Subject: New camera quadcopter for the online range

Hello,

We sell flying toys through our own web shop. We want a palm-sized camera quadcopter with propeller guards, for beginners who fly indoors and in a calm garden. Plan on 200,000 a year. Our target is 14 euros ex works, boxed, without the handset.

It ships ready to fly in our small mailer. The aircraft and its padding have 145 x 145 x 40 mm inside the box. With its battery it should weigh no more than 65 g.

Most of our returns come from knocks in the post and from first crashes. We would rather send out a new guard, propeller or battery than take back the whole aircraft, so customers must be able to change these without tools. We also get motors back that burned out after hair or a curtain stopped a propeller. That must not happen here.

It has to take the battery we already sell as a spare: one 3.7 V lithium polymer cell, 380 mAh, 25C, 40 x 20 x 8 mm, with a short lead and a two-pin plug of 2.0 mm pitch. On that pack we want 0.09 hours (5.4 minutes) of hover, with about 15 W going to the rotors. Each rotor mounting should take 0.3 N of lift. Someone will press on the top with 20 N while it stands on a table, and a corner will hit furniture with about 2 N.

The camera looks forward and records to a microSD card that the customer can take out. VGA quality is enough. Recording must start and stop from our 2.4 GHz handset and on the aircraft itself. A beginner must be able to see in the air which end is the front.

Regards,
Product manager

---

**What the pack and the box allow**

The battery fixes the power budget. 15 W at 3.7 V is 4.05 A, and 0.38 Ah at that draw lasts 0.094 h. The target is 0.09 h, so almost nothing is left for electronics and the aircraft must be light. I aim for 55 g, or 14 g of lift a rotor in hover. At full throttle the rotors should still lift one and a half times the 65 g limit, about 24 g each.

The box limits the rotors. With 11 mm between discs and the same guard clearance, 145 mm would hold 62 mm propellers. Ideal hover power falls as diameter grows, so they would save about 11%, but the guard would touch the box. I take 55 mm propellers on a 66 mm square. The guard is then 130.6 mm across and leaves 7 mm a side for padding.

**Four motors and no gears**

Brushless motors would last longer, but each needs a three-phase driver with six transistors. A brushed motor needs one, and at 14 euros that decides it. Small geared motors would add four gear pairs that catch hair. I choose 8.5 x 20 mm coreless motors with the propeller pressed on the 1 mm shaft.

- The motor gives 1.0 mN m at 30,000 rpm and 3.5 mN m at stall. A straight line through these gives 25,200 rpm at 1.4 mN m.
- Hover needs an estimated 18,000 rpm and 0.75 mN m, inside the rating.
- Thrust grows with speed squared: 13.75 g x (25/18)² is 26.5 g a rotor, or 106 g in all. That is 1.9 times 55 g and 1.6 times 65 g.
- Full throttle at 1.4 mN m is above the continuous rating, so it is for short climbs. Nothing enforces that yet: the firmware must limit the time at full throttle, to a figure taken from a heating test.

The motor's own two bushes carry the rotor. Diagonal pairs turn the same way, so yaw needs no other moving part.

A stalled motor takes 4.2 A, or 15.5 W, in a 5 g body. The processor therefore reads the voltage at each motor's transistor between pulses. If a driven motor gives none of its own for 0.2 s, all four are cut. The transistors are rated at 5 A.

**A guard that can be posted in an envelope**

Moulding the guard in one with the canopy would save a part, but a cracked rim would then scrap the motor seats too. I make it a separate piece in PP, which bends where ABS would crack. Four collars push over the motor sleeves and hook on, so it needs no screws.

The rim clears the blade tips by 3.1 mm at the corners. Four corner pads rise to 33.4 mm and the propeller hubs to 32.7 mm, so an overturned aircraft lies on the pads.

**Stacking camera, battery and flight board**

A camera clipped under the belly would need its own housing, which adds cost and is easy to break in the post. An open battery tray would leave a soft pouch unprotected. The camera, the boards and the battery go inside, and the battery's plugs lie under the belly. The layers, measured from the ground:

- belly at 3.9 mm
- camera board at 6.5 mm
- battery from 9.3 to 17.3 mm
- seam between the shells at 19 mm
- flight board at 20.7 mm
- canopy top at 27.2 mm

A black ABS cage holds the pack, and also holds down the camera board and the lens block. Its bay is 20.6 mm wide and leaves 0.6 mm over the pack for swelling. The pack slides in from the tail and stands 3 mm out for a finger grip. A sprung tongue latches behind it. The card goes in below the battery, with a scallop for a fingernail.

A small button in the right flank works the recording switch. A third wire in the camera's lead lets the handset do the same.

**Two shells that trap the motors**

Each can sits in a capped sleeve of the upper shell, so rotor lift presses it against 1.1 mm of plastic and no glue is needed. The bore is 8.47 mm on an 8.5 mm can. Four ribs in the lower shell steady the other end. The rubber foot's stem is 0.25 mm too long for its space and takes up the end play. Ledges 0.2 mm under the can take the push when a propeller is fitted. Six windows in each motor cup let air past.

The shells are ABS with 1.1 mm walls. ABS takes paint and thread-forming screws. At 200,000 a year, injection moulding is the cheap way to get bosses, clips and sleeves in one shot. Most faces along the mould's opening have draft, and the cup windows are formed where the mould halves meet on 4 degree faces, without slides. The lower shell does need slides for the lens ring and the tail openings, and a side pin for the button. Propellers are moulded in PP and feet are pressed in natural rubber.

**Telling nose from tail**

The front propellers are orange and the rear ones dark. The front lamps are blue and the rear ones red. Colour costs no extra piece.

**Wires**

Motor and lamp wires run through the hollow arms to the flight board. Three slit ribs in each upper arm pinch the two 0.55 mm motor leads in a 1.06 mm slit, which keeps them off the seam while the shells close. The camera's lead is long enough to plug in with the shells open, and then folds onto the cage's deck. The battery plug is also the power switch.

**Assembly and repair**

1. Button, camera board with lens, and cage go into the lower shell, with four screws.
2. Flight board, lamps and motors go into the inverted upper shell, with two screws, and are soldered on the board's open face.
3. The camera lead is plugged in and six screws from below close the shells.
4. Feet, guard and propellers are pushed on, then card and battery slide in.

The customer is meant to change propellers, guard and battery by hand. A motor means opening the shells and soldering.

**Check against the brief**

- **Box:** met. 130.6 x 130.6 x 33.4 mm in 145 x 145 x 40 mm.
- **Knocks in the post and first crashes:** not shown. Only 3.3 mm is left for padding above and below, so drop tests, boxed and bare, must come before release.
- **Mass, 65 g:** estimated at 55 g with guard and battery; to be weighed.
- **Rotor power, 15 W:** 4 x 1 A x 3.7 V = 14.8 W by estimate; to be tested.
- **Hover, 0.09 h:** missed narrowly. Electronics and lamps add about 0.25 A, and 0.38 / 4.3 = 0.088 h, on the whole capacity of a new pack. The shells and cage must lose at least 2 g, enough to bring the aircraft to 53 g with the stronger plug named below, which may cost strength under the 20 N press. Hover power goes with weight to the power 1.5, so 4.05 x (53/55)^1.5 + 0.25 = 4.08 A, which gives 0.093 h. That is 3% over the target on estimates, so the hover must be timed.
- **Battery fit:** met for the nominal size, 40 x 20 x 8 mm in a bay of 40.3 x 20.6 x 8.6 mm, missed for the plug's current. With 0.3 mm to spare in length, the pack's tolerance must be had from its supplier before moulds are cut. The 25C pack can give 9.5 A against 7.5 A at full throttle. The plug is a weak spot: this family is rated at 2 A and carries 4 A in hover, so its heating must be tested. It could melt or start a fire beside the pack, so pack and aircraft need a two-pin pair rated for at least 7.5 A, and taller feet if it is too thick for the 3.9 mm under the belly. Spare packs with the old plug would then no longer fit.
- **0.3 N a rotor:** to be tested. Expected full thrust is 0.26 N.
- **20 N on top:** to be tested. A press 8 mm behind the middle puts 6.2 N on each rear foot, and 6.2 x 18.3 = 113 N mm on the arm's narrowest part.
- **2 N on a corner:** to be tested, against the 3.1 mm tip gap.
- **Changes without tools:** met for the battery, whose catch a fingernail lifts 1 mm with an estimated 1.6 N. The force that pulls a propeller off its shaft is to be tested. The guard is also meant to come off by hand, but the propellers must come off first and it has no lifting tab. Its pull-off force, estimated at 14 N a collar, is to be tested; if beginners can't manage it, the guard needs a tab or shallower hooks.
- **Jammed rotor:** to be tested with the finished firmware.
- **Camera, card and both recording controls:** provided for; recording is to be tested.
- **Front visible in the air:** to be tested with beginners.
- **14 euros:** not costed; parts, moulds and assembly must be priced before moulds are ordered. Brushed motors, single-transistor drives, moulded snaps and the VGA camera serve it.

The model that follows still has the old plug and the full weight. Both hold up its release: the plug because it can burn someone, the weight because it must be settled before moulds are cut. Can your battery supplier fit the stronger plug to the spare pack?

design.py (build123d, millimetres) builds the pieces and their assembly, and ends with product, the parts list, where each made piece names the folder of its shop programs. Its other words: bodies: what moves as one, the first standing still; joins: how the copies of a body hold; joints: a tree, each at 0 in the pose drawn; flexible: thin and springy; stops: copies that meet at the end of a range; cables: drawn only; order: each copy with the way it comes from, and how far; show: about six seconds of the product at work; yearly: how many are made in a year; spec: the ratings, loads, sizes and flows of such a product; drives: what moves each axis; tools: tool points with their payload; balances: it walks, flies, swims or balances. Part 1 of 2:

FILE: design.py
"""Palm-sized camera quadcopter with a one-piece propeller guard. It stands on its feet, nose toward -y, its left side toward +x."""
import copy
import functools
import math

from build123d import *


# ------------------------------------------------------------------ layout
HALF_BASE = 33  # rotor axes from the middle, along x and y
ARM = HALF_BASE * math.sqrt(2)
SEAM = 19  # the shells meet here
WALL = 1.1
CORNERS = [(1, -1), (-1, -1), (-1, 1), (1, 1)]  # front left, front right, rear right, rear left
PODS = [Rot(0, 0, math.degrees(math.atan2(sy, sx)) - 90) * Pos(0, ARM) for sx, sy in CORNERS]  # on a motor's axis, y outward
BLADE_ANGLES = [89, 91, 94, 90]
SIDES = (1, -1)

# ------------------------------------------------------------------ shells
# Canopy: y, half width at the rim, height of the rim and of the crown, the shoulder's x and z, the fall beside the nose ridge
CANOPY = [
    (-28.4, 0.4, 15.2, 15.7, 0.2, 15.6, 0),
    (-27.2, 1.7, 15.2, 16.8, 1.0, 16.2, 0.1),
    (-26.2, 4.2, 15.2, 17.7, 2.7, 16.5, 0.3),
    (-24.3, 7.1, 15.4, 19.1, 4.6, 17.4, 0.4),
    (-22, 9.4, 16.3, 20.6, 5.8, 19.0, 0.4),
    (-19, 11.2, 18.3, 22.2, 6.6, 20.9, 0.3),
    (-15, 13.3, 19, 23.8, 7.0, 22.9, 0.2),
    (-10, 15.1, 19, 25.3, 7.4, 24.7, 0.1),
    (-4, 15.7, 19, 26.4, 7.6, 25.9, 0),
    (2, 15.5, 19, 27.0, 7.6, 26.5, 0),
    (8, 14.9, 19, 27.2, 7.4, 26.7, 0),
    (13, 13.3, 19, 27.2, 7.1, 26.7, 0),
    (17.5, 11.1, 19, 26.9, 6.7, 26.4, 0),
    (21, 9.5, 19.5, 26.4, 6.1, 25.9, 0),
    (25, 7.6, 20.5, 25.5, 5.1, 25.0, 0),
    (29.3, 5.1, 21, 24.4, 3.6, 24.0, 0),
    (31.8, 2.9, 21, 23.5, 2.1, 23.2, 0),
    (33, 0.7, 21, 22.4, 0.5, 22.2, 0),
]
KEEL = 3.9
BELLY = [
    (-25.7, 0.9, 15.2, 14.2, 0.7, 14.5),
    (-25.2, 3.8, 15.2, 12.3, 2.9, 13.2),
    (-24, 6.6, 15.4, 9.9, 4.9, 12),
    (-22, 9.0, 16.3, 7.0, 7.5, 10.6),
    (-19, 11.2, 18.3, 4.9, 10.5, 9.0),
    (-15, 13.2, 19, 4.1, 11.9, 7.9),
    (-10, 15.0, 19, KEEL, 12.4, 7.4),
    (-4, 15.6, 19, KEEL, 12.4, 7.4),
    (2, 15.4, 19, KEEL, 12.4, 7.4),
    (8, 14.9, 19, KEEL, 12.4, 7.4),
    (13, 13.3, 19, KEEL, 12.0, 7.4),
    (17.5, 12.1, 19, KEEL, 11.5, 7.4),
    (21, 11.4, 19, KEEL, 11.1, 7.4),
]
# Arm and pod: distance outward from the motor, half width, height over the seam, depth under it, how far the underside is faceted
ARM_ROWS = [
    (-34.7, 4.0, 3.0, 3.4, 1),
    (-29.6, 3.5, 2.9, 3.2, 1),
    (-24.5, 3.0, 2.6, 2.8, 1),
    (-18.3, 2.85, 2.5, 2.6, 1),
    (-13, 2.9, 2.5, 2.6, 0.7),
    (-10, 3.4, 2.5, 2.6, 0),
    (-7, 4.7, 2.6, 2.7, 0),
    (-4, 6.3, 2.8, 2.7, 0),
    (-1, 7.0, 2.9, 2.7, 0),
    (2, 6.9, 2.9, 2.7, 0),
    (5, 5.9, 2.8, 2.7, 0),
    (8, 4.3, 2.6, 2.7, 0),
    (10.5, 2.7, 2.4, 2.6, 0),
    (12, 1.8, 2.2, 2.55, 0),
]
FOOT_HEIGHT = 3
CUP = [(FOOT_HEIGHT, 4.4, 4.4, 4.4, 0), (6, 6.45, 5.8, 5.55, 0.45), (11, 7.9, 7.0, 5.85, 0.8), (14.5, 9.5, 8.3, 6.1, 0.95), (16.5, 11.6, 9.1, 6.25, 1.05), (19.5, 15.3, 9.9, 6.45, 1.25)]
UPPER_SKIRT, LOWER_SKIRT = 13, 23  # the lofted bodies run past the seam to these heights
ROOT_BLEND, CUP_BLEND = 2.5, 1.5
NOSE_SEAM = [(-19.2, SEAM), (-21.8, 16.8), (-25, 15.2)]  # y, z: the seam dips to the beak
TAIL_RIM = [(19.2, SEAM), (21.5, 20.5), (26, 21.1)]  # and the canopy's rim lifts off the tail plate
SEAM_STEP_X = 12.3  # outside this the seam is level
EYE = [(7.2, -17.2), (8.5, -16.0), (9.8, -16.2), (9.5, -13.8), (8.4, -12.9), (7.4, -13.6)]
VENTS = [
    [(2.0, -14.0), (4.4, -12.4), (5.2, -7.2), (8.4, -4.2), (8.6, -1.2), (2.3, -5.0)],
    [(2.3, -1.2), (5.5, 1.2), (6.7, 5.0), (2.4, 3.2)],
    [(2.6, 5.7), (6.8, 7.6), (8.2, 11.8), (2.8, 9.9)],
]
BELLY_RING_Y, BELLY_RING_D, BELLY_RING_W = 14.8, 6, 0.9
REAR_WALL = 18.8
TAIL_PLATE = [(8.4, 20), (6.7, 23.6), (4.7, 26.8), (2.5, 28.6), (0, 29.2)]
TAIL_TOP = SEAM + 0.3
TAIL_UNDERSIDE = Plane((0, REAR_WALL, 17.94), z_dir=(0, -0.01, 1))  # it rises a little, as draft
TAIL_NOTCH_W, TAIL_NOTCH_END = 8.8, 24.7
TAIL_NOTCH_R = 1.5  # in the notch's corners and on those of the tongue that lies in it
TAIL_POST_Y, TAIL_POST_D, HAUNCH = 27, 1.6, 0.9  # a post in the canopy and two haunches in the battery's mouth back the tail plate
LENS_Z, LENS_FRONT, LENS_RAKE = 10.1, -24.6, 15
LENS_RING_D, LENS_BEZEL_D, LENS_BARREL_D = 9.2, 7.2, 5.4
LENS_BASE, LENS_NOSE, LENS_SEAT, LENS_BACK = 6, -23.3, -21.4, -19.3  # the block stays behind the nose's wall, so it drops in from above
SLEEVE_D, SLEEVE_TOP, SHOULDER_D, SHOULDER_Z, SHAFT_HOLE_D = 10.3, 27.1, 11.9, 22.7, 4.6
SLEEVE_TAPER, SLEEVE_FLARE = 0.05, 0.1  # on the radius: down to the hooks' notches, and from there to the shoulder
SLOT = [(1.7, 3.0), (3.1, 2.0), (5.4, 3.4), (3.1, 5.6)]  # two at each sleeve's foot cool the motor
SLOT_TOP, HOOK_Z, HOOK_NOTCH_W = 23.2, 24.1, 2.4  # across the arm, two notches up to HOOK_Z take the guard's hooks
LAMP_AT, LAMP_D, LAMP_FLANGE_D, LAMP_FLANGE_T, LAMP_SEAT = 7.8, 3, 3.8, 0.8, 20.3  # T-1 (3 mm) lamp
TIP_AT, TIP_D, TIP_TOP, SCOOP_AT, SCOOP_D = 11.5, 4.2, 21.9, 11, 8.2
# Pod windows, on both sides of a cup: x and y of the sill's middle, how far it faces inward, width, sill and head
WINDOWS = [(5.5, 0, 0, 3.8, 9.8, 17.5), (2.55, -7.7, 27, 2.6, 14.4, 17.1), (4.5, 5.1, -32, 2, 14.4, 17.1)]
SHUT_OFF = 4  # draft where the halves of a mould meet in an opening
KEEL_SLOT_W, KEEL_SLOT_AT, KEEL_SLOT_TOP = 1.2, -4.5, 6.3  # beside each foot, on the inner side
FOOT_HOLE_D = 4
PEG_AT, PEG_OFFSET, PEG_D, PEG_BOSS_D = -20.5, 0.8, 1.2, 2.5
CLIPS_AT, CLIP_T, CLIP_SLIT, MOTOR_LEAD_D = (-8.5, -15.5, -25.5), 0.7, 1, 0.55  # slit ribs in each upper arm pinch the motor's pair over the lamp's wires
COMB_Y, COMB_T, COMB_Z, COMB_SLOT = 18.2, 1.0, 21, 1.05  # the rib whose two slots grip the power lead

# ------------------------------------------------------------------ screws: pan head, thread-forming, each two diameters or more in the plastic
SCREW_D, SCREW_L, PILOT_D, CLEAR_D = 1.4, 4, 1.05, 1.6
SMALL_SCREW_D, SMALL_PILOT_D, SMALL_CLEAR_D, BOARD_SCREW_L, CAGE_SCREW_L = 1.2, 0.95, 1.35, 3, 4
TIP_ROOM, BOARD_TIP_ROOM = 0.5, 0.3  # between a screw's point and the floor of its hole
TIP_SEAT, FLANK_SEAT = 16.5, 15.9  # the heads bear here, low enough to leave 0.9 of skin over each pilot hole
SEAT_T, SPIGOT_D, SPIGOT_PLAY = 0.9, 2.5, 0.2
SCOOP_Z, TIP_RIM_Z = 16.8, 16.1
FLANK_SCREWS = [(side * 13, -0.8) for side in SIDES]
WELL_D, WELL_BOSS_D = 2.9, 4.7  # the well of a screw's head, and its wall in the flank
CAGE_SCREW_X, CAGE_SCREW_Y, CAGE_EAR_X = 12.5, 6.6, 13.6
CAGE_SCREWS = [(side * CAGE_SCREW_X, end * CAGE_SCREW_Y) for side in SIDES for end in SIDES]
BOSS_D = 2.9

# ------------------------------------------------------------------ drives: 8520 coreless motors
MOTOR_D, MOTOR_LENGTH, MOTOR_Z, SHAFT_D, SHAFT_FREE = 8.5, 20, 6, 1, 5  # the 8520 size: 8.5 x 20 can, 1 mm shaft
# Interference of the push fits. A sleeve only keeps its motor in until the shells close, at 0.3% of strain
SLEEVE_GRIP, RIB_GRIP, SHAFT_GRIP, LAMP_GRIP = 0.03, 0.06, 0.05, 0.06
LEDGE_GAP, MOTOR_RIB_TOP = 0.2, 12  # the shells shut before the ledges under a motor touch it
PROP_Z, PROP_D = 30.5, 55
HUB_D, STEM_D, HUB_BELOW, HUB_ABOVE, HUB_BORE_TOP = 4.2, 3.4, 3.5, 2.2, 0.5
# Blade: radius, chord seen from above, blade angle, thickness
BLADE = [(1.2, 3.0, 24, 1.2), (3, 3.9, 25, 1.1), (5.5, 5.4, 24, 1.0), (9, 6.9, 21, 0.95), (14, 7.8, 16, 0.9), (19, 7.7, 13, 0.9), (23.5, 6.9, 11, 0.85), (26.3, 5.8, 10, 0.8), (PROP_D / 2 - 0.1, 4.8, 9, 0.8)]
BLADE_EDGE = 0.45
FOOT_D, SOLE_D = 8.2, 7.2
BARB_D, BARB_H, FOOT_CORE_D = 5, 0.8, 1.6  # the foot's hollow stem
FOOT_NOSE_D, FOOT_SQUEEZE = 3.2, 0.25  # its end holds the motor up against the sleeve's cap, without end play

# ------------------------------------------------------------------ guard
LOBE_AT, LOBE_R, NOTCH_AT = 32.5, 32, 49  # the rim's centre line
RIM_W, RIM_H, RIM_Z, NOTCH_Z = 1.3, 2.7, 28, 26.2
DIP = (52, 65)  # the rim sinks toward the notches between these distances from the middle
COLLAR_D, COLLAR_TOP, LUG_W = 12.5, 27.4, 2
COLLAR_GAP, LUG_GRIP = 0.3, 0.02  # a collar touches its sleeve only with four lugs, so the ring is the hooks' spring: it goes oval by 0.6 under 6 N
HOOK_DEPTH, HOOK_RAMP = 0.3, 35  # about 11 N a collar to push on, 14 N to pull off
HOOK_CREST = HOOK_Z - HOOK_DEPTH / math.tan(math.radians(HOOK_RAMP))
SPOKE_Z, SPOKE_W, SPOKE_H = 25.2, 1.7, 2.4
SPOKES = [[(33.1, 38.8), (32.3, 51.8), (28.7, 64)], [(38.65, 31.5), (51.8, 32.7), (64, 36.1)]]
POST = [(SPOKE_Z - SPOKE_H / 2 - 0.1, 0.55, 2.6), (SPOKE_Z, 0.6, 2.9), (RIM_Z - 1.2, 0.65, 3.4), (RIM_Z + 0.02, 0.75, 5)]  # z, outer face, width
POST_BACK, POST_DRAFT = 0.9, 3
PAD_SPAN, PAD_W, PAD_TOP = 23, 2.1, 33.4
NOTCH_WEB = [(5.9, 50.7), (4.4, 50), (3.3, 49.1), (2.9, 47.9), (2.1, 46.7), (1.1, 46.5), (0, 47.1)]
WEB_T = 1.2

# ------------------------------------------------------------------ battery, cage and boards
CELL_W, CELL_L, CELL_T, CELL_Y, CELL_Z = 20, 40, 8, 1.8, 9.3
BAY_PLAY, HEAD_ROOM, END_PLAY = 0.3, 0.6, 0.15  # on each side of the pack, over it for its swelling, and at each end
BAY_X, BAY_FRONT, STRAP_Z = CELL_W / 2 + BAY_PLAY, CELL_Y - CELL_L / 2 - END_PLAY, CELL_Z + CELL_T + HEAD_ROOM
CAGE_T, LEG_DRAFT, STRAP_W, STRAP_SWEEP, RAIL_TOP, STOP_W, NOSE_TAB_W = 1, 0.085, 3.6, 2.5, 11.3, 11.6, 5  # thicknesses and heights
NOSE_TAB_Z = LENS_Z + LENS_BASE / 2 + 0.05
RAILS_Y = [(-10.6, -3.4), (1.9, 9.9)]  # the flank screws' wells stand between them
DECK_X, FENCE_END, GUTTER_Y = -5.6, 5, 3.5  # the camera's lead rises outside a fence and lies on the deck, clear of the pack
TONGUE_W, CATCH_Y, CATCH_L = 8, CELL_Y + CELL_L / 2 + END_PLAY, 2.4
CATCH_DEPTH, CATCH_RAMP, PAD_PRESS = 1, 35, 0.6  # the tongue's pad bears on the pack, and the square catch reaches so far below it
BOARD_T = 0.6
FLIGHT_Z = 20.7
FLIGHT_OUTLINE = [(8.5, -12.8), (9.8, -9.8), (9.8, 12.6), (4.2, 17.6), (-4.2, 17.6), (-9.8, 12.6), (-9.8, -9.8), (-8.5, -12.8)]
FLIGHT_SCREWS = [(-6, -8.3), (7.2, 10.4)]  # the front one stands in, where the canopy is high enough over its hole
FLIGHT_RESTS = [(-x, y) for x, y in FLIGHT_SCREWS]
FLIGHT_HOLE_D = 1.4
WIRE_PAD_X = 8.4  # the motors' and lamps' solder pads lie on the underside, which stays open when the board is screwed in
MOTOR_PADS_Y, LAMP_PADS_Y = (6.2, 4.6), (3, 1.4)  # plus and minus, ahead of the middle and behind it
POWER_PADS = [(-1.4, 15.6), (1.4, 15.6)]
FEED_SOCKET, FEED_L, FEED_W, FEED_T, FEED_PITCH = (-6.4, 10.6), 4.3, 5.4, 1.4, 1.2  # JST ACH header, three ways, for the camera's lead
AERIAL_PAD = (4.8, -11.3)
CAMERA_Z, CAMERA_X = 6.5, 9
CAMERA_OUTLINE = [(8, -14.8), (CAMERA_X, -13.8), (CAMERA_X, 17.2), (-CAMERA_X, 17.2), (-CAMERA_X, -13.8), (-8, -14.8)]
CAMERA_PINS = [(side * 7.4, -9) for side in SIDES]
CAMERA_RESTS = [(side * 7.6, 16) for side in SIDES]
CAMERA_PIPS = CAMERA_RESTS + [(side * 7.9, -11.2) for side in SIDES]  # the cage holds the board down here
CAMERA_PIN_D, CAMERA_HOLE_D, REST_D = 1.2, 1.4, 2
GUIDE_T, GUIDE_PLAY, GUIDE_LEAD = 0.9, 0.1, 0.4  # a rib on each side of the board's rear end, with its lead-in
CAMERA_LEAD_PADS = [(7.9, GUTTER_Y + 1.5 * way) for way in (1, 0, -1)]  # plus, minus and trigger
CAMERA_LAMP, MICROPHONE = (3.4, -10), (-4.1, 1.7)  # on the underside, each over a vent
SWITCH_X, SWITCH_Y, SWITCH_T, SWITCH_REACH = -7.55, 12, 1.2, 1.95  # Omron B3U-3000P: its stem stands further over the board's edge than it can travel
STROKE = 0.4  # the switch's longest travel; it ends the button's stroke itself
BUTTON_Z, BUTTON_BACK = CAMERA_Z + BOARD_T + SWITCH_T / 2, SWITCH_X - SWITCH_REACH
BUTTON_D, BUTTON_L, BUTTON_PLAY, BUTTON_FLANGE_D, BUTTON_SEAT = 2.2, 2.5, 0.2, 3, -10.4  # the record button in the right flank
RIBBON_Y, RIBBON_MOUTH, RIBBON_Z, RIBBON_IN = -11, -14.4, CAMERA_Z + BOARD_T + 0.45, 2.2  # Hirose FH34SRJ: solder tails, mouth, height of its slot, and how far the ribbon goes in
RIBBON_W, RIBBON_NECK, RIBBON_T, RIBBON_BEND = 12.5, 4.6, 0.12, 0.8
RIBBON_END_T = 0.3  # over its stiffener: the thickness that the FH34SRJ takes
CARD_W, CARD_L, CARD_T, RIDGE_L, RIDGE_T = 11, 15, 0.75, 1.6, 1  # microSD
CARD_END, CARD_Z = 20.6, CAMERA_Z - 1.2  # its ridge stands out of the rear wall, for a fingernail
CARD_PLAY, FUNNEL, SCALLOP_W, SCALLOP_DEPTH = 0.2, 0.5, 8, 1  # round the card in its slot; the slot's chamfer; the nail's room under it
SOCKET_W, SOCKET_L, SOCKET_T, SOCKET_Y = 12, 11.4, 1.4, 10.7
LABEL_D, LABEL_T, LABEL_Y = 10, 0.1, -2.1
PLUG_W, PLUG_L, PLUG_T, PIN_PITCH = 5.6, 9, 2.6, 2  # Molex 51005 and 51006, 2.0 mm pitch
SHROUD_L, SHROUD_T = 11.2, 3.6
PLUG_AT = Pos(-9.5, 16.5, KEEL - PLUG_T / 2) * Rot(0, 0, -18)
SHROUD_AT = Pos(5.6, 12.3, KEEL - SHROUD_T / 2) * Rot(0, 0, 191)

ON_BASE = (Align.CENTER, Align.CENTER, Align.MIN)
UNDER_TOP = (Align.CENTER, Align.CENTER, Align.MAX)


# ================================================================== shared features
def spaced(rows, count):
    """Rows at even steps along the outline, on curves through the given ones that never overshoot."""
    steps = [math.hypot(b[0] - a[0], max(abs(v - u) for u, v in zip(a[1:], b[1:]))) for a, b in zip(rows, rows[1:])]
    rates = [[(v - u) / h for u, v in zip(a, b)] for a, b, h in zip(rows, rows[1:], steps)]
    slopes = [rates[0], *([2 * p * q / (p + q) if p * q > 0 else 0 for p, q in zip(a, b)] for a, b in zip(rates, rates[1:])), rates[-1]]
    out = []
    for i in range(count):
        s, k = i * sum(steps) / (count - 1), 0
        while k < len(steps) - 1 and s > steps[k]:
            s, k = s - steps[k], k + 1
        t, h = s / steps[k], steps[k]
        out.append([(1 + 2 * t) * (1 - t) ** 2 * a + t * (1 - t) ** 2 * h * p + t * t * (3 - 2 * t) * b + t * t * (t - 1) * h * q
                    for a, b, p, q in zip(rows[k], rows[k + 1], slopes[k], slopes[k + 1])])
    return out


def hull(rows, profile, count, wall=0.0, keep=slice(None)):
    """A smooth body lofted along y. profile gives the control points of half a section, from the crown out to the skirt.
    With wall it is the room inside, lofted through the sections named by keep."""
    net = [[Vector(x, y, z) for x, z in profile(*sizes)] for y, *sizes in spaced(rows, count)]
    net = [[Vector(-p.X, p.Y, p.Z) for p in row[:0:-1]] + row for row in net]
    last = len(net[0]) - 1
    up = math.copysign(1, net[0][last // 2].Z - net[0][0].Z)

    def inward(i, j):
        along = net[min(i + 1, count - 1)][j] - net[max(i - 1, 0)][j]
        across = sum(((net[i][k + 1] - net[i][k]).normalized() for k in (j - 1, j) if 0 <= k < last), Vector())
        way = along.cross(across).normalized() * (up * wall)
        return net[i][j] + (way if 0 < j < last else Vector(way.X, way.Y, 0))

    if wall:
        net = [[inward(i, j) for j in range(last + 1)] for i in range(count)][keep]
        for end in (0, -1):
            net[end] = [Vector(p.X, sum(q.Y for q in net[end]) / (last + 1), p.Z) for p in net[end]]
    knots = [0] * 3 + list(range(last - 1)) + [last - 2] * 3
    return Solid.make_loft([Wire([Edge.make_bspline(row, knots, 3), Edge.make_line(row[-1], row[0])]) for row in net])


def canopy_profile(half, rim, crown, sx, sz, ridge):
    dx, dz = half - sx, sz - rim
    hollow = min(max((dx - 3) / 5, 0), 1)  # where the flank is wide it sweeps out to the arms
    return [(0, crown), (0.12 * sx, crown - 0.6 * ridge), (0.5 * sx, crown - ridge - 0.2 * (crown - ridge - sz)), (0.85 * sx, sz + 0.2 * (crown - sz)),
            (sx + 0.08 * dx, sz - 0.03 * dz), (sx + (0.55 - 0.2 * hollow) * dx, sz - (0.35 + 0.08 * hollow) * dz), (sx + (0.88 - 0.08 * hollow) * dx, rim + 0.33 * dz),
            (half - 0.01 * dx, rim + 0.15 * dz), (half + 0.03, rim - 0.5), (half + 0.2, UPPER_SKIRT)]


def belly_profile(half, rim, keel, cx, cz):
    dx, dz, turn = half - cx, rim - cz, cz - keel
    return [(0, keel), (0.3 * cx, keel), (0.62 * cx, keel + 0.02 * turn), (0.86 * cx, keel + 0.1 * turn), (0.985 * cx, keel + 0.7 * turn), (cx + 0.13 * dx, cz + 0.2 * dz),
            (cx + 0.3 * dx, cz + 0.42 * dz), (cx + 0.72 * dx, cz + 0.62 * dz), (cx + 0.96 * dx, cz + 0.82 * dz), (half + 0.03, rim + 0.5), (half + 0.2, LOWER_SKIRT)]


def arm_profile(half, rise, skirt, facet=0.0):
    """Round-shouldered; with facet, a flat strip between sloping flanks."""
    return [(0, SEAM + (1.02 - 0.02 * facet) * rise), ((0.35 + 0.05 * facet) * half, SEAM + rise), ((0.72 - 0.14 * facet) * half, SEAM + (0.91 + 0.07 * facet) * rise),
            (half - 0.17 - 0.25 * facet, SEAM + (0.58 - 0.08 * facet) * rise), (half - 0.02, SEAM + 0.12 * rise), (half + 0.06, SEAM - 0.6 * rise), (half + 0.2, skirt)]


def arm_top(half, height, depth, facet):
    return arm_profile(half, height, UPPER_SKIRT)


def arm_bottom(half, height, depth, facet):
    return arm_profile(half, -depth, LOWER_SKIRT, facet)


def cup(wall=0.0):
    """The tapered motor cup under a pod; with wall, the room in it."""
    rows, sections = spaced(CUP, 9), []
    for k, row in enumerate(rows):
        before, after = rows[max(k - 1, 0)], rows[min(k + 1, len(rows) - 1)]
        inner, outer, half = (row[i] - wall * math.hypot(1, more * (after[i] - before[i]) / (after[0] - before[0])) for i, more in ((1, 1.5), (2, 1), (3, 1)))
        points = []
        for a in (math.radians(30 * n) for n in range(12)):
            back = max(-math.cos(a), 0)
            points.append((half * math.sin(a) * (1 - 0.52 * row[4] * back ** 1.5), (inner if back else outer) * math.cos(a), row[0]))
        sections.append(Wire([Edge.make_spline(points, periodic=True, parameters=list(range(13)))]))
    return Solid.make_loft(sections)


def post(d, tip, root, draft=1.0):
    """A round boss or core pin along z: d across at the height tip, wider by its draft toward root."""
    grown = d / 2 + abs(root - tip) * math.tan(math.radians(draft))
    with BuildPart() as p:
        with BuildSketch(Plane.XZ):
            Polygon((0, tip), (d / 2, tip), (grown, root), (0, root), align=None)
        revolve(axis=Axis.Z)
    return p.part


def prism(outline, tip, root, draft=1.0, corner=0.0):
    """An outline at the height tip, drawn to root and wider there by its draft."""
    with BuildPart() as p:
        with BuildSketch(Plane.XY.offset(tip)) as s:
            Polygon(*outline, align=None)
            if corner:
                fillet(s.vertices(), corner)
        extrude(amount=abs(root - tip), dir=(0, 0, root - tip), taper=-draft)
    return p.part


def rectangle(x0, x1, y0, y1):
    return [(x0, y0), (x1, y0), (x1, y1), (x0, y1)]


def flipped(outline, side):
    return [(side * x, y) for x, y in outline][::side]


def on_pods(x, y):
    """The same place on each pod, in plan; x counts toward the tail on all four."""
    return [tuple((pod * Pos(-sx * x, y)).position)[:2] for pod, (sx, _) in zip(PODS, CORNERS)]


def root_edges(part):
    """Where the four arms run into the fuselage."""
    return [e for e in part.edges() if e.bounding_box().size.Z > 2.5 and 9 < abs(e.center().X) < 17 and abs(e.center().Y) < 17]


def cup_edges(part):
    """Where a motor cup runs into its arm."""
    return [e for e in part.edges() if SEAM - 3.5 < e.bounding_box().min.Z and e.bounding_box().max.Z < SEAM]


@functools.cache
def below_seam(tail_lifted=False):
    """All that lies under the seam between the shells."""
    with BuildPart() as p:
        with Locations((0, 0, SEAM)):
            Box(160, 160, 60, align=UNDER_TOP)
        for line, far, mode in [(NOSE_SEAM, -36, Mode.SUBTRACT), (TAIL_RIM, 36, Mode.ADD)][:1 + tail_lifted]:
            with BuildSketch(Plane.YZ):
                with BuildLine():
                    Spline(*line, tangents=(Vector(line[1]) - Vector(line[0]), (far, 0)))
                    Polyline(line[-1], (far, line[-1][1]), (far, SEAM), line[0])
                make_face()
            extrude(amount=SEAM_STEP_X, both=True, mode=mode)
    return p.part


# ================================================================== upper shell
@functools.cache
def upper_skin():
    """Canopy, arm tops and motor sleeves as one solid, with the recesses that open upward."""
    arm = hull(ARM_ROWS, arm_top, 26)
    with BuildPart() as fittings:
        with BuildSketch(Plane.XZ) as sleeve:
            Polygon((0, SEAM + 0.5), (SHOULDER_D / 2 + 0.1, SEAM + 0.5), (SHOULDER_D / 2, SHOULDER_Z), (SLEEVE_D / 2 + SLEEVE_TAPER + SLEEVE_FLARE, SHOULDER_Z),
                    (SLEEVE_D / 2 + SLEEVE_TAPER, HOOK_Z), (SLEEVE_D / 2, SLEEVE_TOP), (0, SLEEVE_TOP), align=None)
            chamfer(sleeve.vertices().group_by(Axis.Y)[-1].sort_by(Axis.X)[-1], 0.3)
        revolve(axis=Axis.Z)
        with Locations((0, TIP_AT)):
            add(post(TIP_D - 0.1, TIP_TOP, SEAM - 2))
        fillet(fittings.edges().filter_by_position(Axis.Z, TIP_TOP - 0.01, TIP_TOP + 0.01), 1)
    with BuildPart() as p:
        add(hull(CANOPY, canopy_profile, 36))
        with Locations(*PODS):
            add(arm)
        split(bisect_by=Plane.XY.offset(UPPER_SKIRT + 1.5))
        fillet(root_edges(p.part), ROOT_BLEND)
        with Locations(*PODS):
            add(fittings.part)
        with Locations(*on_pods(0, 0)):
            add(post(SHAFT_HOLE_D, SLEEVE_TOP - 1.5, SLEEVE_TOP + 1, 2), mode=Mode.SUBTRACT)
        with Locations(*on_pods(0, LAMP_AT)):
            add(post(LAMP_D - LAMP_GRIP, LAMP_SEAT - 0.2, SHOULDER_Z + 1, 1), mode=Mode.SUBTRACT)
        add([prism(flipped(EYE, side), SEAM + 0.6, 26, 2, 0.3) for side in SIDES], mode=Mode.SUBTRACT)
    return p.part


@functools.cache
def upper_room():
    """The hollow under the upper shell, round its bosses."""
    arm = hull(ARM_ROWS, arm_top, 26, WALL, slice(0, -2))
    motor_top, bore = MOTOR_Z + MOTOR_LENGTH, (MOTOR_D - SLEEVE_GRIP) / 2
    with BuildPart() as seat:  # the motor's bore with its lead-in, and the slots and notches at its foot
        with BuildSketch(Plane.XZ):
            Polygon((0, SEAM - 1), (bore + 0.4, SEAM - 1), (bore + 0.35, SEAM + 2), (bore + 0.055, SEAM + 2.5), (bore, motor_top), (0, motor_top), align=None)
        revolve(axis=Axis.Z)
        add([prism(flipped(SLOT, side), SLOT_TOP, SEAM - 0.8, 1, 0.4) for side in SIDES])
        add([prism(flipped(rectangle(3.5, SLEEVE_D / 2 + SLEEVE_TAPER + SLEEVE_FLARE + 0.02, -HOOK_NOTCH_W / 2, HOOK_NOTCH_W / 2), side), HOOK_Z - 0.02, SEAM - 0.8) for side in SIDES])
    with BuildPart() as clips:
        add([prism(rectangle(-5, 5, y - CLIP_T / 2, y + CLIP_T / 2), SEAM - 1, SHOULDER_Z, 0.6) for y in CLIPS_AT])
        add(prism(rectangle(-CLIP_SLIT / 2, CLIP_SLIT / 2, CLIPS_AT[-1] - 1, CLIPS_AT[0] + 1), SEAM + 1.2, SEAM - 1.5, 2), mode=Mode.SUBTRACT)
    with BuildPart() as comb:
        add(prism(rectangle(-11, 11, COMB_Y, COMB_Y + COMB_T), COMB_Z, 28, 0.6))
        add([prism(rectangle(x - COMB_SLOT / 2, x + COMB_SLOT / 2, COMB_Y - 1, COMB_Y + 2), COMB_Z + 2, COMB_Z - 1, 3) for x, _ in POWER_PADS], mode=Mode.SUBTRACT)
    with BuildPart() as p:
        add(hull(CANOPY, canopy_profile, 36, WALL, slice(3, -1)))
        with Locations(*PODS):
            add(arm - clips.part)
        with Locations(*on_pods(0, LAMP_AT)):  # lamp seats
            add(post(LAMP_FLANGE_D + 1, LAMP_SEAT, SHOULDER_Z), mode=Mode.SUBTRACT)
        with Locations(*on_pods(PEG_OFFSET, PEG_AT)):  # sockets of the arm pegs
            add(post(PEG_BOSS_D, SEAM - 1, SHOULDER_Z), mode=Mode.SUBTRACT)
        with Locations(*FLANK_SCREWS):
            add(post(BOSS_D + 0.6, SEAM - 1, 25), mode=Mode.SUBTRACT)
        with Locations(*FLIGHT_SCREWS):
            add(post(BOSS_D, FLIGHT_Z + BOARD_T, 28), mode=Mode.SUBTRACT)
        with Locations(*FLIGHT_RESTS):
            add(post(1.4, FLIGHT_Z + BOARD_T, 28), mode=Mode.SUBTRACT)
        add(comb.part, mode=Mode.SUBTRACT)
        with Locations(*PODS):
            add(seat.part)
        with Locations(*on_pods(0, LAMP_AT)):
            add(post(LAMP_FLANGE_D + 0.2, LAMP_SEAT, SEAM - 0.6))
    return p.part


def shell_screws():
    """Where the heads of the six screws bear."""
    return [(*at, TIP_SEAT) for at in on_pods(0, TIP_AT)] + [(*at, FLANK_SEAT) for at in FLANK_SCREWS]


@functools.cache
def upper_fixings():
    """The spigots that pilot the lower shell at its six screws, the post over the tail plate, and all blind holes."""
    with BuildPart() as spigots:
        add([Pos(x, y) * post(SPIGOT_D, z + SEAT_T, SEAM + 0.2) for x, y, z in shell_screws()])
        with Locations((0, TAIL_POST_Y)):
            add(post(TAIL_POST_D, TAIL_TOP + 0.1, 24.4))
    with BuildPart() as holes:
        with Locations(*shell_screws()):
            add(post(PILOT_D, SCREW_L + TIP_ROOM, 0))
        with Locations(*FLIGHT_SCREWS):
            add(post(SMALL_PILOT_D, FLIGHT_Z + BOARD_SCREW_L + BOARD_TIP_ROOM, FLIGHT_Z))
        with Locations(*on_pods(PEG_OFFSET, PEG_AT)):
            add(post(PEG_D + 0.05, SEAM + 1.4, SEAM - 1))
    return spigots.part, holes.part


def make_upper_shell():
    spigots, holes = upper_fixings()
    with BuildPart() as p:
        add(upper_skin())
        add(below_seam(True), mode=Mode.SUBTRACT)
        add(upper_room(), mode=Mode.SUBTRACT)
        add(spigots)
        add(holes, mode=Mode.SUBTRACT)
    return p.part


# ================================================================== lower shell
def along_y(y):
    """A sketch plane across the fuselage; it extrudes toward the nose."""
    return Plane.XZ.offset(-y)


def window_steel(width, sill, head, core):
    """What the cavity or the core puts into a pod window; x runs outward from the sill. The two meet on a face that leans out by SHUT_OFF."""
    lean, one = math.tan(math.radians(SHUT_OFF)), math.tan(math.radians(1))
    heights, tip = ((sill, head, SEAM + 0.8), sill) if core else ((5, sill, head), head)
    with BuildPart() as p:
        for z in heights:
            level, grown = min(max(z, sill), head), abs(z - tip) * one
            face = (level - sill) * lean + (z - level) * one
            with BuildSketch(Plane.XY.offset(z)):
                Polygon(*rectangle(*((-2.5, face + 0.05) if core else (face, 4)), -width / 2 - grown, width / 2 + grown), align=None)
        loft(ruled=True)
    return p.part


def pod_windows(core):
    return [Pos(side * x, y) * Rot(0, 0, 90 - side * (90 + turn)) * window_steel(*sizes, core) for x, y, turn, *sizes in WINDOWS for side in SIDES]


@functools.cache
def lens_opening():
    with BuildPart() as p:
        with BuildSketch(along_y(LENS_NOSE + 0.2)):
            with Locations((0, LENS_Z)):
                Circle(LENS_BARREL_D / 2)
        extrude(amount=5, taper=-1)
        with BuildSketch(Plane((0, LENS_FRONT, LENS_Z), (1, 0, 0), (0, -math.cos(math.radians(LENS_RAKE)), -math.sin(math.radians(LENS_RAKE)))).offset(-0.6)):
            Circle(LENS_BEZEL_D / 2 - 0.3)
        extrude(amount=1.2, taper=-25)
    return p.part


@functools.cache
def rear_openings():
    """The battery's mouth, and the card slot with its funnel."""
    inside = REAR_WALL - WALL - 0.6
    with BuildPart() as p:
        with BuildSketch(along_y(inside)) as mouth:
            sill, head = CELL_Z - 0.1, STRAP_Z + 0.15
            half = [(BAY_X, sill), (BAY_X, head - HAUNCH), (BAY_X - HAUNCH, head), (BAY_X - HAUNCH - 0.1, SEAM + 2)]
            Polygon(*half, *[(-x, z) for x, z in half[::-1]], align=None)
            fillet(mouth.vertices().group_by(Axis.Y)[0], 0.8)
        extrude(amount=-4)
        for y, flare in ((inside, 0), (REAR_WALL - 0.7, 0.01), (REAR_WALL, FUNNEL), (REAR_WALL + 1, FUNNEL + 0.02)):
            with BuildSketch(along_y(y)):
                with Locations((0, CARD_Z + CARD_T / 2)):
                    RectangleRounded(CARD_W + 2 * (CARD_PLAY + flare), CARD_T + 2 * (CARD_PLAY + flare), 0.2 + flare)
        loft(ruled=True)
    return p.part


def button_opening(length):
    """The record button's guide, along x."""
    with BuildPart() as p:
        with BuildSketch(Plane.YZ.offset(BUTTON_SEAT + 0.3)):
            with Locations((SWITCH_Y, BUTTON_Z)):
                Circle((BUTTON_D + BUTTON_PLAY) / 2)
        extrude(amount=length, dir=(-1, 0, 0), taper=-1)
    return p.part


@functools.cache
def tail_plate():
    """The flat plate under the canopy's tail, notched for the battery catch."""
    jamb = BAY_X + 0.5
    with BuildPart() as p:
        with BuildSketch(Plane.XY.offset(TAIL_TOP)):
            with BuildLine():
                Spline(*TAIL_PLATE, tangents=(Vector(TAIL_PLATE[1]) - Vector(TAIL_PLATE[0]), (-1, 0)))
                Polyline(TAIL_PLATE[0], (jamb, REAR_WALL + 0.3), (jamb + 0.7, REAR_WALL - WALL - 0.2), (TAIL_NOTCH_W / 2, REAR_WALL - WALL - 0.2))
                FilletPolyline((TAIL_NOTCH_W / 2, REAR_WALL - WALL - 0.2), (TAIL_NOTCH_W / 2, TAIL_NOTCH_END), (0, TAIL_NOTCH_END), radius=TAIL_NOTCH_R)
                mirror(about=Plane.YZ)
            make_face()
        extrude(amount=3, dir=(0, 0, -1))
        add([prism(flipped(rectangle(TAIL_PLATE[0][0] + 0.2, jamb + 2, 0, 30), side), SEAM, TAIL_TOP + 1, 3) for side in SIDES], mode=Mode.SUBTRACT)  # the canopy's rim lies here
        split(bisect_by=TAIL_UNDERSIDE)
    return p.part


def pod_skin():
    """An arm's underside with its motor cup."""
    with BuildPart() as pod:
        add(hull(ARM_ROWS, arm_bottom, 26))
        add(cup())
        fillet(cup_edges(pod.part), CUP_BLEND)
        with BuildSketch(Plane.XZ):  # the foot's hole, with its lead-in
            r, top = FOOT_HOLE_D / 2, FOOT_HEIGHT + WALL + 0.3
            Polygon((0, FOOT_HEIGHT - 0.2), (r + 0.5, FOOT_HEIGHT - 0.2), (r + 0.02, FOOT_HEIGHT + 0.3), (r, top), (0, top), align=None)
        revolve(axis=Axis.Z, mode=Mode.SUBTRACT)
        with Locations((0, SCOOP_AT)):  # the scoop that lets the driver reach the tip screw
            add(post(SCOOP_D, SCOOP_Z, 4), mode=Mode.SUBTRACT)
        with Locations((0, TIP_AT)):  # the screw sits sunk in a rim
            add(post(TIP_D - 0.1, TIP_RIM_Z, SEAM + 1))
            add(post(WELL_D, TIP_SEAT, TIP_RIM_Z - 1, 3), mode=Mode.SUBTRACT)
        add(prism(rectangle(-KEEL_SLOT_W / 2, KEEL_SLOT_W / 2, KEEL_SLOT_AT - 3, KEEL_SLOT_AT), KEEL_SLOT_TOP, FOOT_HEIGHT - 1, 2), mode=Mode.SUBTRACT)
        add(pod_windows(core=False), mode=Mode.SUBTRACT)
    return pod.part


@functools.cache
def lower_skin():
    """Belly, arms and motor cups as one solid, with the recesses that open downward."""
    pod = pod_skin()
    with BuildPart() as ring:
        with BuildSketch(along_y(LENS_BACK + 2)):
            with Locations((0, LENS_Z)):
                Circle(LENS_RING_D / 2 + 0.2)
        extrude(amount=9, taper=2)
        split(bisect_by=Plane((0, LENS_FRONT, LENS_Z), z_dir=(0, math.cos(math.radians(LENS_RAKE)), math.sin(math.radians(LENS_RAKE)))))
    with BuildPart() as p:
        add(hull(BELLY, belly_profile, 30))
        add([place * copy.deepcopy(pod) for place in PODS])
        split(bisect_by=Plane.XY.offset(SEAM + 0.3), keep=Keep.BOTTOM)
        fillet(root_edges(p.part), ROOT_BLEND)
        with Locations((0, REAR_WALL, 0)):
            Box(2 * SEAM_STEP_X, 6, 60, align=(Align.CENTER, Align.MIN, Align.CENTER), mode=Mode.SUBTRACT)
        add(ring.part)
        with Locations(*FLANK_SCREWS):
            add(post(WELL_D, FLANK_SEAT, 2, 0.6), mode=Mode.SUBTRACT)
        with Locations(*shell_screws()):
            add(post(CLEAR_D, SEAT_T + 0.2, -1, 0), mode=Mode.SUBTRACT)
        with Locations(*on_pods(PEG_OFFSET, PEG_AT)):  # the peg posts are cored from below
            add(post(1.2, SEAM - 1.6, SEAM - 4, 3), mode=Mode.SUBTRACT)
        add([prism(flipped(vent, side), KEEL + 2.4, KEEL - 1, 1, 0.5) for vent in VENTS for side in SIDES], mode=Mode.SUBTRACT)
        with BuildSketch(Plane.XY.offset(KEEL + 0.25)):  # two sunk arcs
            with Locations((0, BELLY_RING_Y)):
                Circle(BELLY_RING_D / 2)
                Circle(BELLY_RING_D / 2 - BELLY_RING_W, mode=Mode.SUBTRACT)
                Rectangle(1, BELLY_RING_D + 1, mode=Mode.SUBTRACT)
        extrude(amount=-1, mode=Mode.SUBTRACT)
        add(prism(rectangle(-SCALLOP_W / 2, SCALLOP_W / 2, REAR_WALL - SCALLOP_DEPTH, REAR_WALL + 3), CARD_Z, KEEL - 1, 2, 1.5), mode=Mode.SUBTRACT)
        add([lens_opening(), rear_openings(), button_opening(4)], mode=Mode.SUBTRACT)
    return p.part


def pod_room():
    """The hollow in an arm and its motor cup."""
    bore, ledge = (MOTOR_D - RIB_GRIP) / 2, MOTOR_Z - LEDGE_GAP
    with BuildPart() as ribs:  # four of them grip the motor's lower end; their ledges take the push that fits a propeller
        with PolarLocations(0, 4, start_angle=45):
            add(prism(rectangle(2.8, 8, -0.45, 0.45), MOTOR_RIB_TOP, 2, 0.6))
        with BuildSketch(Plane.XZ):
            Polygon((0, ledge), (bore, ledge), (bore + 0.055, MOTOR_RIB_TOP - 0.8), (bore + 0.4, MOTOR_RIB_TOP + 0.1), (0, MOTOR_RIB_TOP + 0.1), align=None)
        revolve(axis=Axis.Z, mode=Mode.SUBTRACT)
    with BuildPart() as pod:
        add(cup(WALL))
        split(bisect_by=Plane.XY.offset(FOOT_HEIGHT + WALL))
        add(hull(ARM_ROWS, arm_bottom, 26, WALL, slice(0, -2)))
        fillet(cup_edges(pod.part), CUP_BLEND)
        with Locations((0, SCOOP_AT)):
            add(post(SCOOP_D + 2 * WALL, SCOOP_Z + SEAT_T, 4), mode=Mode.SUBTRACT)
        add(ribs.part, mode=Mode.SUBTRACT)
        add(pod_windows(core=True))
    return pod.part


@functools.cache
def lower_room():
    """The hollow in the lower shell, round its ribs and bosses."""
    pod = pod_room()
    with BuildPart() as p:
        add(hull(BELLY, belly_profile, 30, WALL, slice(2, None)))
        add(prism(rectangle(-BAY_X, BAY_X, BAY_FRONT, REAR_WALL + 3), CELL_Z - 0.05, SEAM + 1, 0.5, 1.8))  # the wall gives way to the corners of the pack and of the cage
        add(prism(rectangle(-BAY_X - CAGE_T, BAY_X + CAGE_T, RAILS_Y[0][0] - 1, RAILS_Y[1][1] + 0.6), CELL_Z - CAGE_T - 0.15, SEAM + 1, 0.5, 0.5))
        add(prism(rectangle(-15, 15, REAR_WALL - WALL + 0.05, 26), LOWER_SKIRT + 1, 0, 0.7), mode=Mode.SUBTRACT)
        add([place * copy.deepcopy(pod) for place in PODS])
        add(prism(rectangle(-LENS_BASE / 2 - 1.4, LENS_BASE / 2 + 1.4, -28, LENS_BACK - 0.6), LENS_Z + LENS_BARREL_D / 2 + WALL, 3), mode=Mode.SUBTRACT)  # the lens block's seat
        with BuildSketch(Plane((0, LENS_SEAT, LENS_Z - LENS_BASE / 2 - 0.1), (1, 0, 0), (0, -1, -0.012))) as pocket:
            half = LENS_BASE / 2 + 0.08
            Polygon((-half, 0), (half, 0), (half + 0.12, 9), (-half - 0.12, 9), align=None)
            fillet(pocket.vertices(), 1)
        extrude(amount=-5)
        with BuildSketch(Plane((0, LENS_NOSE - 0.1, LENS_Z), (1, 0, 0), (0, -1, -0.012))):  # and a cradle for its barrel
            half = LENS_BARREL_D / 2 + 0.1
            Circle(half)
            Polygon((-half, 0), (half, 0), (half + 0.08, 6), (-half - 0.08, 6), align=None)
        extrude(amount=-2.5)
        add(prism(rectangle(BUTTON_SEAT - 3, BUTTON_SEAT, SWITCH_Y - 1.7, SWITCH_Y + 1.7), BUTTON_Z + BUTTON_D / 2 + WALL, 3, 0.5), mode=Mode.SUBTRACT)  # the button's flange rests on this pad
        with Locations(*on_pods(PEG_OFFSET, PEG_AT)):
            add(post(PEG_BOSS_D, SEAM + 1, SEAM - 4), mode=Mode.SUBTRACT)
        with Locations(*FLANK_SCREWS):
            add(post(WELL_BOSS_D, SEAM + 1, 5, 0.6), mode=Mode.SUBTRACT)
        for x, y in CAGE_SCREWS:  # the cage's bosses run into the wall, and their flat faces guide its legs
            add(prism(flipped(rectangle(BAY_X + CAGE_T + 0.06, 16, y - BOSS_D / 2, y + BOSS_D / 2), 1 if x > 0 else -1), STRAP_Z, 6, 0.51, 0.4), mode=Mode.SUBTRACT)
        with Locations(*CAMERA_PINS, *CAMERA_RESTS):
            add(post(REST_D, CAMERA_Z, 3), mode=Mode.SUBTRACT)
        with Locations(*CAMERA_PINS):
            add(post(CAMERA_PIN_D - 0.04, CAMERA_Z + BOARD_T + 0.4, CAMERA_Z - 0.1), mode=Mode.SUBTRACT)
        (rest, rest_y), edge, top = CAMERA_RESTS[0], CAMERA_X + GUIDE_PLAY, CAMERA_Z + BOARD_T
        with BuildSketch(along_y(rest_y)):  # stepped ribs from the rear rests to the wall keep the switch at its button and take the push
            guide = [(rest, KEEL), (SEAM_STEP_X, KEEL), (SEAM_STEP_X, top + GUIDE_LEAD), (edge + GUIDE_LEAD, top + GUIDE_LEAD), (edge, top), (edge, CAMERA_Z), (rest, CAMERA_Z)]
            for side in SIDES:
                Polygon(*flipped(guide, side), align=None)
        extrude(amount=GUIDE_T / 2, both=True, mode=Mode.SUBTRACT)
    return p.part


@functools.cache
def lower_fixings():
    """What stands over the seam, and the blind holes that open upward."""
    with BuildPart() as pegs:
        with Locations(*on_pods(PEG_OFFSET, PEG_AT)):
            add(post(PEG_D - 0.2, SEAM + 1.2, SEAM - 0.2, 4))
        with Locations(*PODS):  # a rib between each lamp's leads keeps it in its seat
            add(prism(rectangle(-0.55, 0.55, LAMP_AT - 0.7, LAMP_AT + 1.3), LAMP_SEAT - LAMP_FLANGE_T - 0.1, SCOOP_Z + 0.5))
    with BuildPart() as holes:
        add([Pos(x, y) * post(SPIGOT_D + SPIGOT_PLAY, z + SEAT_T, SEAM + 1, 1.5) for x, y, z in shell_screws()])
        with Locations(*CAGE_SCREWS):
            add(post(SMALL_PILOT_D, STRAP_Z + CAGE_T - CAGE_SCREW_L - TIP_ROOM, SEAM + 0.1))
    return pegs.part, holes.part


def make_lower_shell():
    pegs, holes = lower_fixings()
    with BuildPart() as p:
        add(lower_skin())
        add(below_seam(), mode=Mode.INTERSECT)
        add(lower_room(), mode=Mode.SUBTRACT)
        add([tail_plate(), pegs])
        add(holes, mode=Mode.SUBTRACT)
    return p.part


# ================================================================== battery cage
def strap(y):
    """A chevron from one screw ear to the other, its point toward the nose."""
    knee, half = BAY_X - 0.8, STRAP_W / 2
    upper = [(CAGE_EAR_X, y + half), (knee, y + half), (0, y + half - STRAP_SWEEP), (-knee, y + half), (-CAGE_EAR_X, y + half)]
    return upper + [(x, v - STRAP_W) for x, v in upper[::-1]]


@functools.cache
def cage_tower():
    """The room under the straps, the deck and the tongue; the floor is open there, so a plain two-plate mould makes the cage."""
    under = lambda outline, top=STRAP_Z: prism(outline, top, CELL_Z - 3, 3)
    with BuildPart() as p:
        add([under(strap(end * CAGE_SCREW_Y)) for end in SIDES])
        add(under(rectangle(DECK_X, CAGE_EAR_X - 0.2, -CAGE_SCREW_Y - 1, FENCE_END + 0.3)))
        add(under(rectangle(-TONGUE_W / 2, TONGUE_W / 2, FENCE_END, CATCH_Y + CATCH_L + 3)))
    return p.part


def tongue():
    """The ramp rides over the pack and the square face drops behind it; a fingernail lifts the round lip to let it go."""
    pad, tip, back = CELL_Z + CELL_T - PAD_PRESS, CATCH_Y + CATCH_L, STRAP_Z + CAGE_T
    catch, slope = pad - CATCH_DEPTH, math.tan(math.radians(CATCH_RAMP))
    with BuildPart() as p:
        with BuildSketch(Plane.YZ) as side:
            Polygon((FENCE_END, STRAP_Z), (CATCH_Y - 3.5, STRAP_Z), (CATCH_Y - 1.5, pad), (CATCH_Y, pad), (CATCH_Y, catch), (CATCH_Y + 0.4, catch), (tip, catch + (CATCH_L - 0.4) * slope),
                    (tip, back), (FENCE_END, back), align=None)
            fillet(side.vertices().group_by(Axis.X)[-1], 0.5)
        extrude(amount=TONGUE_W / 2, both=True)
        with BuildSketch():  # round corners let it rise and fall clear of the tail plate
            RectangleRounded(TONGUE_W, 2 * tip, TAIL_NOTCH_R)
        extrude(amount=TAIL_TOP, mode=Mode.INTERSECT)
    return p.part

def make_cage():
    floor, rear, lean = CELL_Z - CAGE_T, REAR_WALL - WALL - 0.3, 0.06
    inner, outer, nose = BAY_X + LEG_DRAFT, BAY_X + CAGE_T - LEG_DRAFT, LENS_BACK + lean  # at the floor
    (first, second), (third, last) = RAILS_Y
    with BuildPart() as legs:
        for side, y0, y1 in [(-1, first, second), (-1, third, last), (1, first, -CAGE_SCREW_Y + STRAP_W / 2 - 0.1), (1, CAGE_SCREW_Y - STRAP_W / 2, last)]:
            add(prism(flipped(rectangle(inner, outer, y0, y1), side), floor, STRAP_Z, 0.51))
        add(cage_tower(), mode=Mode.INTERSECT)
        add(prism(rectangle(inner - 0.02, outer + 0.02, third + lean, FENCE_END), RAIL_TOP, STRAP_Z, 0.55))  # the fence
    with BuildPart() as p:
        half = [(6.5, nose), (outer, first - 0.5), (outer, second), (BAY_X, second), (BAY_X, third), (outer, third), (outer, last + 0.1), (8.8, last + 0.6), (8.8, rear)]
        add(prism(half + [(-x, y) for x, y in half[::-1]], CELL_Z, floor))
        add([prism(flipped(rectangle(BAY_X + 0.04, outer - 0.04, y0 + lean, y1 - lean), side), RAIL_TOP, CELL_Z - 0.1) for y0, y1 in RAILS_Y for side in SIDES])
        add(cage_tower(), mode=Mode.SUBTRACT)
        add(legs.part)
        for z, forward in ((CELL_Z - 0.1, 0), (NOSE_TAB_Z + CAGE_T, lean)):  # the battery's stop, which also backs the lens block; it leans forward, as draft
            with BuildSketch(Plane.XY.offset(z)):
                Polygon(*rectangle(forward - STOP_W / 2, STOP_W / 2 - forward, nose - forward, BAY_FRONT - forward), align=None)
        loft(ruled=True)
        add(prism(rectangle(-NOSE_TAB_W / 2, NOSE_TAB_W / 2, LENS_SEAT - 0.4, nose + 0.2), NOSE_TAB_Z + CAGE_T, NOSE_TAB_Z))  # the nose tab holds the block down
        with Locations(*CAMERA_PIPS):
            add(post(1.3, CAMERA_Z + BOARD_T, floor + 0.1, 2))
        with BuildSketch(Plane.XY.offset(STRAP_Z)) as top:
            for end in SIDES:
                Polygon(*strap(end * CAGE_SCREW_Y), align=None)
            fillet([v for v in top.vertices() if abs(v.X) > CAGE_SCREW_X], 0.8)
            Polygon((DECK_X, -CAGE_SCREW_Y - 1), (BAY_X, -CAGE_SCREW_Y - 1), (BAY_X, third), (BAY_X + CAGE_T, third), (BAY_X + CAGE_T, FENCE_END + 0.3), (DECK_X, FENCE_END + 0.3), align=None)
        extrude(amount=CAGE_T, taper=1)
        with Locations(*CAGE_SCREWS):
            add(post(SMALL_CLEAR_D, STRAP_Z, STRAP_Z + CAGE_T), mode=Mode.SUBTRACT)
        add(tongue())
    return p.part


# ================================================================== guard
NOTCH_R = math.hypot(LOBE_AT, NOTCH_AT - LOBE_AT) - LOBE_R


def rim_outline(grow):
    """The four-lobed figure whose edge lies grow outside the rim's centre line."""
    lobe, notch = Vector(LOBE_AT, LOBE_AT), Vector(0, NOTCH_AT)
    turn = lobe + (notch - lobe).normalized() * (LOBE_R + grow)
    with BuildSketch() as s:
        with BuildLine():
            for angle in range(0, 360, 90):
                a, b, c, d, e = (Vector(v).rotate(Axis.Z, angle) for v in ((-turn.X, turn.Y), (0, NOTCH_AT - NOTCH_R + grow), turn, lobe + lobe.normalized() * (LOBE_R + grow), (turn.Y, turn.X)))
                ThreePointArc(a, b, c)
                ThreePointArc(c, d, e)
        make_face()
    return s.sketch


def under_rim(rise=0.0):
    """All that lies below the rim's dished underside, or below a face that much higher."""
    with BuildPart() as p:
        with BuildSketch(Plane.XZ):
            with BuildLine():
                low, high = (DIP[0], NOTCH_Z + rise), (DIP[1], RIM_Z + rise)
                Spline(low, high, tangents=((1, 0), (1, 0)))
                Polyline(high, (140, RIM_Z + rise), (140, 0), (0, 0), (0, NOTCH_Z + rise), low)
            make_face()
        revolve(axis=Axis.Z)
    return p.part


def pad_section(z, width, span):
    """A corner pad's section at height z: a sector from the rim's inner face outward, past its outer one."""
    inner = LOBE_R - RIM_W / 2 - 0.1 + 0.02 * (z - RIM_Z)
    with BuildSketch(Plane.XY.offset(z)) as s:
        with BuildLine():
            arcs = [CenterArc((LOBE_AT, LOBE_AT), r, 45 - span / 2, span) for r in (inner, inner + width)]
            Line(arcs[0] @ 0, arcs[1] @ 0)
            Line(arcs[0] @ 1, arcs[1] @ 1)
        make_face()
    return s.sketch


def spoke_post(end):
    """Where a spoke ends: on the rim's centre line, x outward."""
    way = (Vector(end) - Vector(LOBE_AT, LOBE_AT)).normalized()
    return Pos(Vector(LOBE_AT, LOBE_AT) + way * LOBE_R) * Rot(0, 0, math.degrees(math.atan2(way.Y, way.X)))


def post_back(z):
    """A post's inner face: it leans outward above the spoke's middle and below it, as draft."""
    return -POST_BACK + abs(z - SPOKE_Z) * math.tan(math.radians(POST_DRAFT))


def lug(profile):
    """A rib in a collar's bore, centred on +x."""
    arc = math.degrees(LUG_W / (SLEEVE_D / 2))
    with BuildPart() as p:
        with BuildSketch(Plane.XZ.rotated((0, 0, -arc / 2))):
            Polygon(*profile, align=None)
        revolve(axis=Axis.Z, revolution_arc=arc)
    return p.part


def collar():
    """A ring that stands clear of its sleeve, the arm along x. The two lugs across the arm carry the hooks;
    the two along it are short, and meet the sleeve only as the hooks drop in."""
    top, waist, outer = SLEEVE_D / 2, SLEEVE_D / 2 + SLEEVE_TAPER, COLLAR_D / 2
    root = outer - 0.4
    with BuildPart() as p:
        with BuildSketch(Plane.XZ):
            Polygon((waist + COLLAR_GAP + 0.03, SHOULDER_Z), (outer - 0.03, SHOULDER_Z), (outer, SPOKE_Z), (outer - 0.04, COLLAR_TOP - 0.2), (outer - 0.2, COLLAR_TOP), (top + COLLAR_GAP, COLLAR_TOP), align=None)
        revolve(axis=Axis.Z)
        with PolarLocations(0, 2, start_angle=90):
            add(lug([(root, SHOULDER_Z + 0.05), (waist + COLLAR_GAP - 0.1, SHOULDER_Z + 0.05), (waist - HOOK_DEPTH, HOOK_CREST), (waist - LUG_GRIP, HOOK_Z - 0.02), (waist + 0.02, COLLAR_TOP), (root, COLLAR_TOP)]))
        with PolarLocations(0, 2):
            add(lug([(root, SLEEVE_TOP - 1.5), (top - LUG_GRIP, SLEEVE_TOP - 0.4), (top - LUG_GRIP - 0.01, COLLAR_TOP), (root, COLLAR_TOP)]))
    return p.part


def make_guard():
    ring = collar()
    with BuildPart() as quarter:
        with Locations(Pos(HALF_BASE, HALF_BASE) * Rot(0, 0, 45)):
            add(ring)
        for root, middle, end in SPOKES:
            place = spoke_post(end)
            with BuildLine(Plane.XY.offset(SPOKE_Z)) as path:
                ThreePointArc(root, middle, tuple(place.position)[:2])
            with BuildSketch(Plane(path.line @ 0, x_dir=(path.line % 0).cross(Vector(0, 0, 1)), z_dir=path.line % 0)):
                RectangleRounded(SPOKE_W, SPOKE_H, 0.6)
            sweep(path=path.line)
            for z, outside, wide in POST:  # the post that carries the rim
                with BuildSketch(Plane(place).offset(z)) as section:
                    Polygon(*rectangle(post_back(z), outside, -wide / 2, wide / 2), align=None)
                    fillet(section.vertices().group_by(Axis.X)[-1], 0.4)
            loft(ruled=True)
        loft([pad_section(RIM_Z - 0.8, PAD_W - 0.1, PAD_SPAN - 2), pad_section(RIM_Z, PAD_W, PAD_SPAN), pad_section(RIM_Z + RIM_H + 0.1, PAD_W - 0.2, PAD_SPAN - 1), pad_section(PAD_TOP, 1.5, PAD_SPAN - 7)], ruled=True)
    with BuildPart() as web:  # the toothed web that stiffens a notch
        with BuildSketch(Plane.XY.offset(NOTCH_Z)):
            with BuildLine():
                Spline(*NOTCH_WEB, *[(-x, y) for x, y in NOTCH_WEB[-2::-1]])
                Polyline((-NOTCH_WEB[0][0], NOTCH_WEB[0][1]), (-8, 42), (8, 42), NOTCH_WEB[0])
            make_face()
            add(rim_outline(0), mode=Mode.SUBTRACT)
        extrude(amount=WEB_T)
    with BuildPart() as p:
        for way, mode in ((1, Mode.ADD), (-1, Mode.SUBTRACT)):  # the rim, a little thinner toward its top
            loft([Pos(0, 0, z) * rim_outline(way * (RIM_W / 2 + grow)) for z, grow in ((NOTCH_Z - 1, 0.04), (NOTCH_Z + 7, -0.04))], ruled=True, mode=mode)
        add(under_rim(RIM_H), mode=Mode.INTERSECT)
        add(under_rim(), mode=Mode.SUBTRACT)
        with PolarLocations(0, 4):
            add(web.part)
        left = [quarter.part, quarter.part.mirror(Plane.XZ)]
        add(left + [part.mirror(Plane.YZ) for part in left])
    return p.part


# ================================================================== propellers, feet and button
def blade_chord(radius, seen, angle, hand):
    """Leading and trailing edge of the blade on +x; hand 1 turns anticlockwise seen from above."""
    return [Vector(radius, way * hand * seen / 2, way * seen / 2 * math.tan(math.radians(angle))) for way in SIDES]


def blade_section(radius, seen, angle, thick, hand):
    """A flat-bottomed aerofoil, thickest at 40% of its chord."""
    nose, tail = blade_chord(radius, seen, angle, hand)
    up = Vector(0, 0, BLADE_EDGE / 2)
    crest = nose * 0.6 + tail * 0.4 + Vector(0, 0, thick / math.cos(math.radians(angle))) - up
    return Face(Wire([Edge.make_line(tail - up, nose - up), Edge.make_line(nose - up, nose + up), Edge.make_spline([nose + up, crest, tail + up]), Edge.make_line(tail + up, tail - up)]))


def propeller(hand):
    bore = (SHAFT_D - SHAFT_GRIP) / 2
    with BuildPart() as blade:
        loft([blade_section(*row, hand) for row in spaced(BLADE, 16)])
    with BuildPart() as p:
        with BuildSketch(Plane.XZ):
            with BuildLine():
                Polyline((0, -HUB_BELOW), (STEM_D / 2 - 0.05, -HUB_BELOW), (STEM_D / 2, -1.5), (HUB_D / 2, -1.1), (HUB_D / 2, 1.2))
                Spline((HUB_D / 2, 1.2), (0, HUB_ABOVE), tangents=((-0.3, 1), (-1, 0)))
                Line((0, HUB_ABOVE), (0, -HUB_BELOW))
            make_face()
        revolve(axis=Axis.Z)
        with PolarLocations(0, 2):
            add(blade.part)
        with BuildSketch(Plane.XY.offset(HUB_BORE_TOP)):  # four flats bite on the 1 mm shaft and give into the corners, which spares the hub
            RectangleRounded(2 * bore, 2 * bore, 0.25)
        extrude(amount=-HUB_BORE_TOP - HUB_BELOW, mode=Mode.SUBTRACT)
        with Locations((0, 0, -HUB_BELOW)):  # lead-in
            Cone(bore + 0.3, bore - 0.1, 0.4, align=ON_BASE, mode=Mode.SUBTRACT)
    return p.part


def make_propeller_cw():
    return propeller(-1)


def make_propeller_ccw():
    return propeller(1)
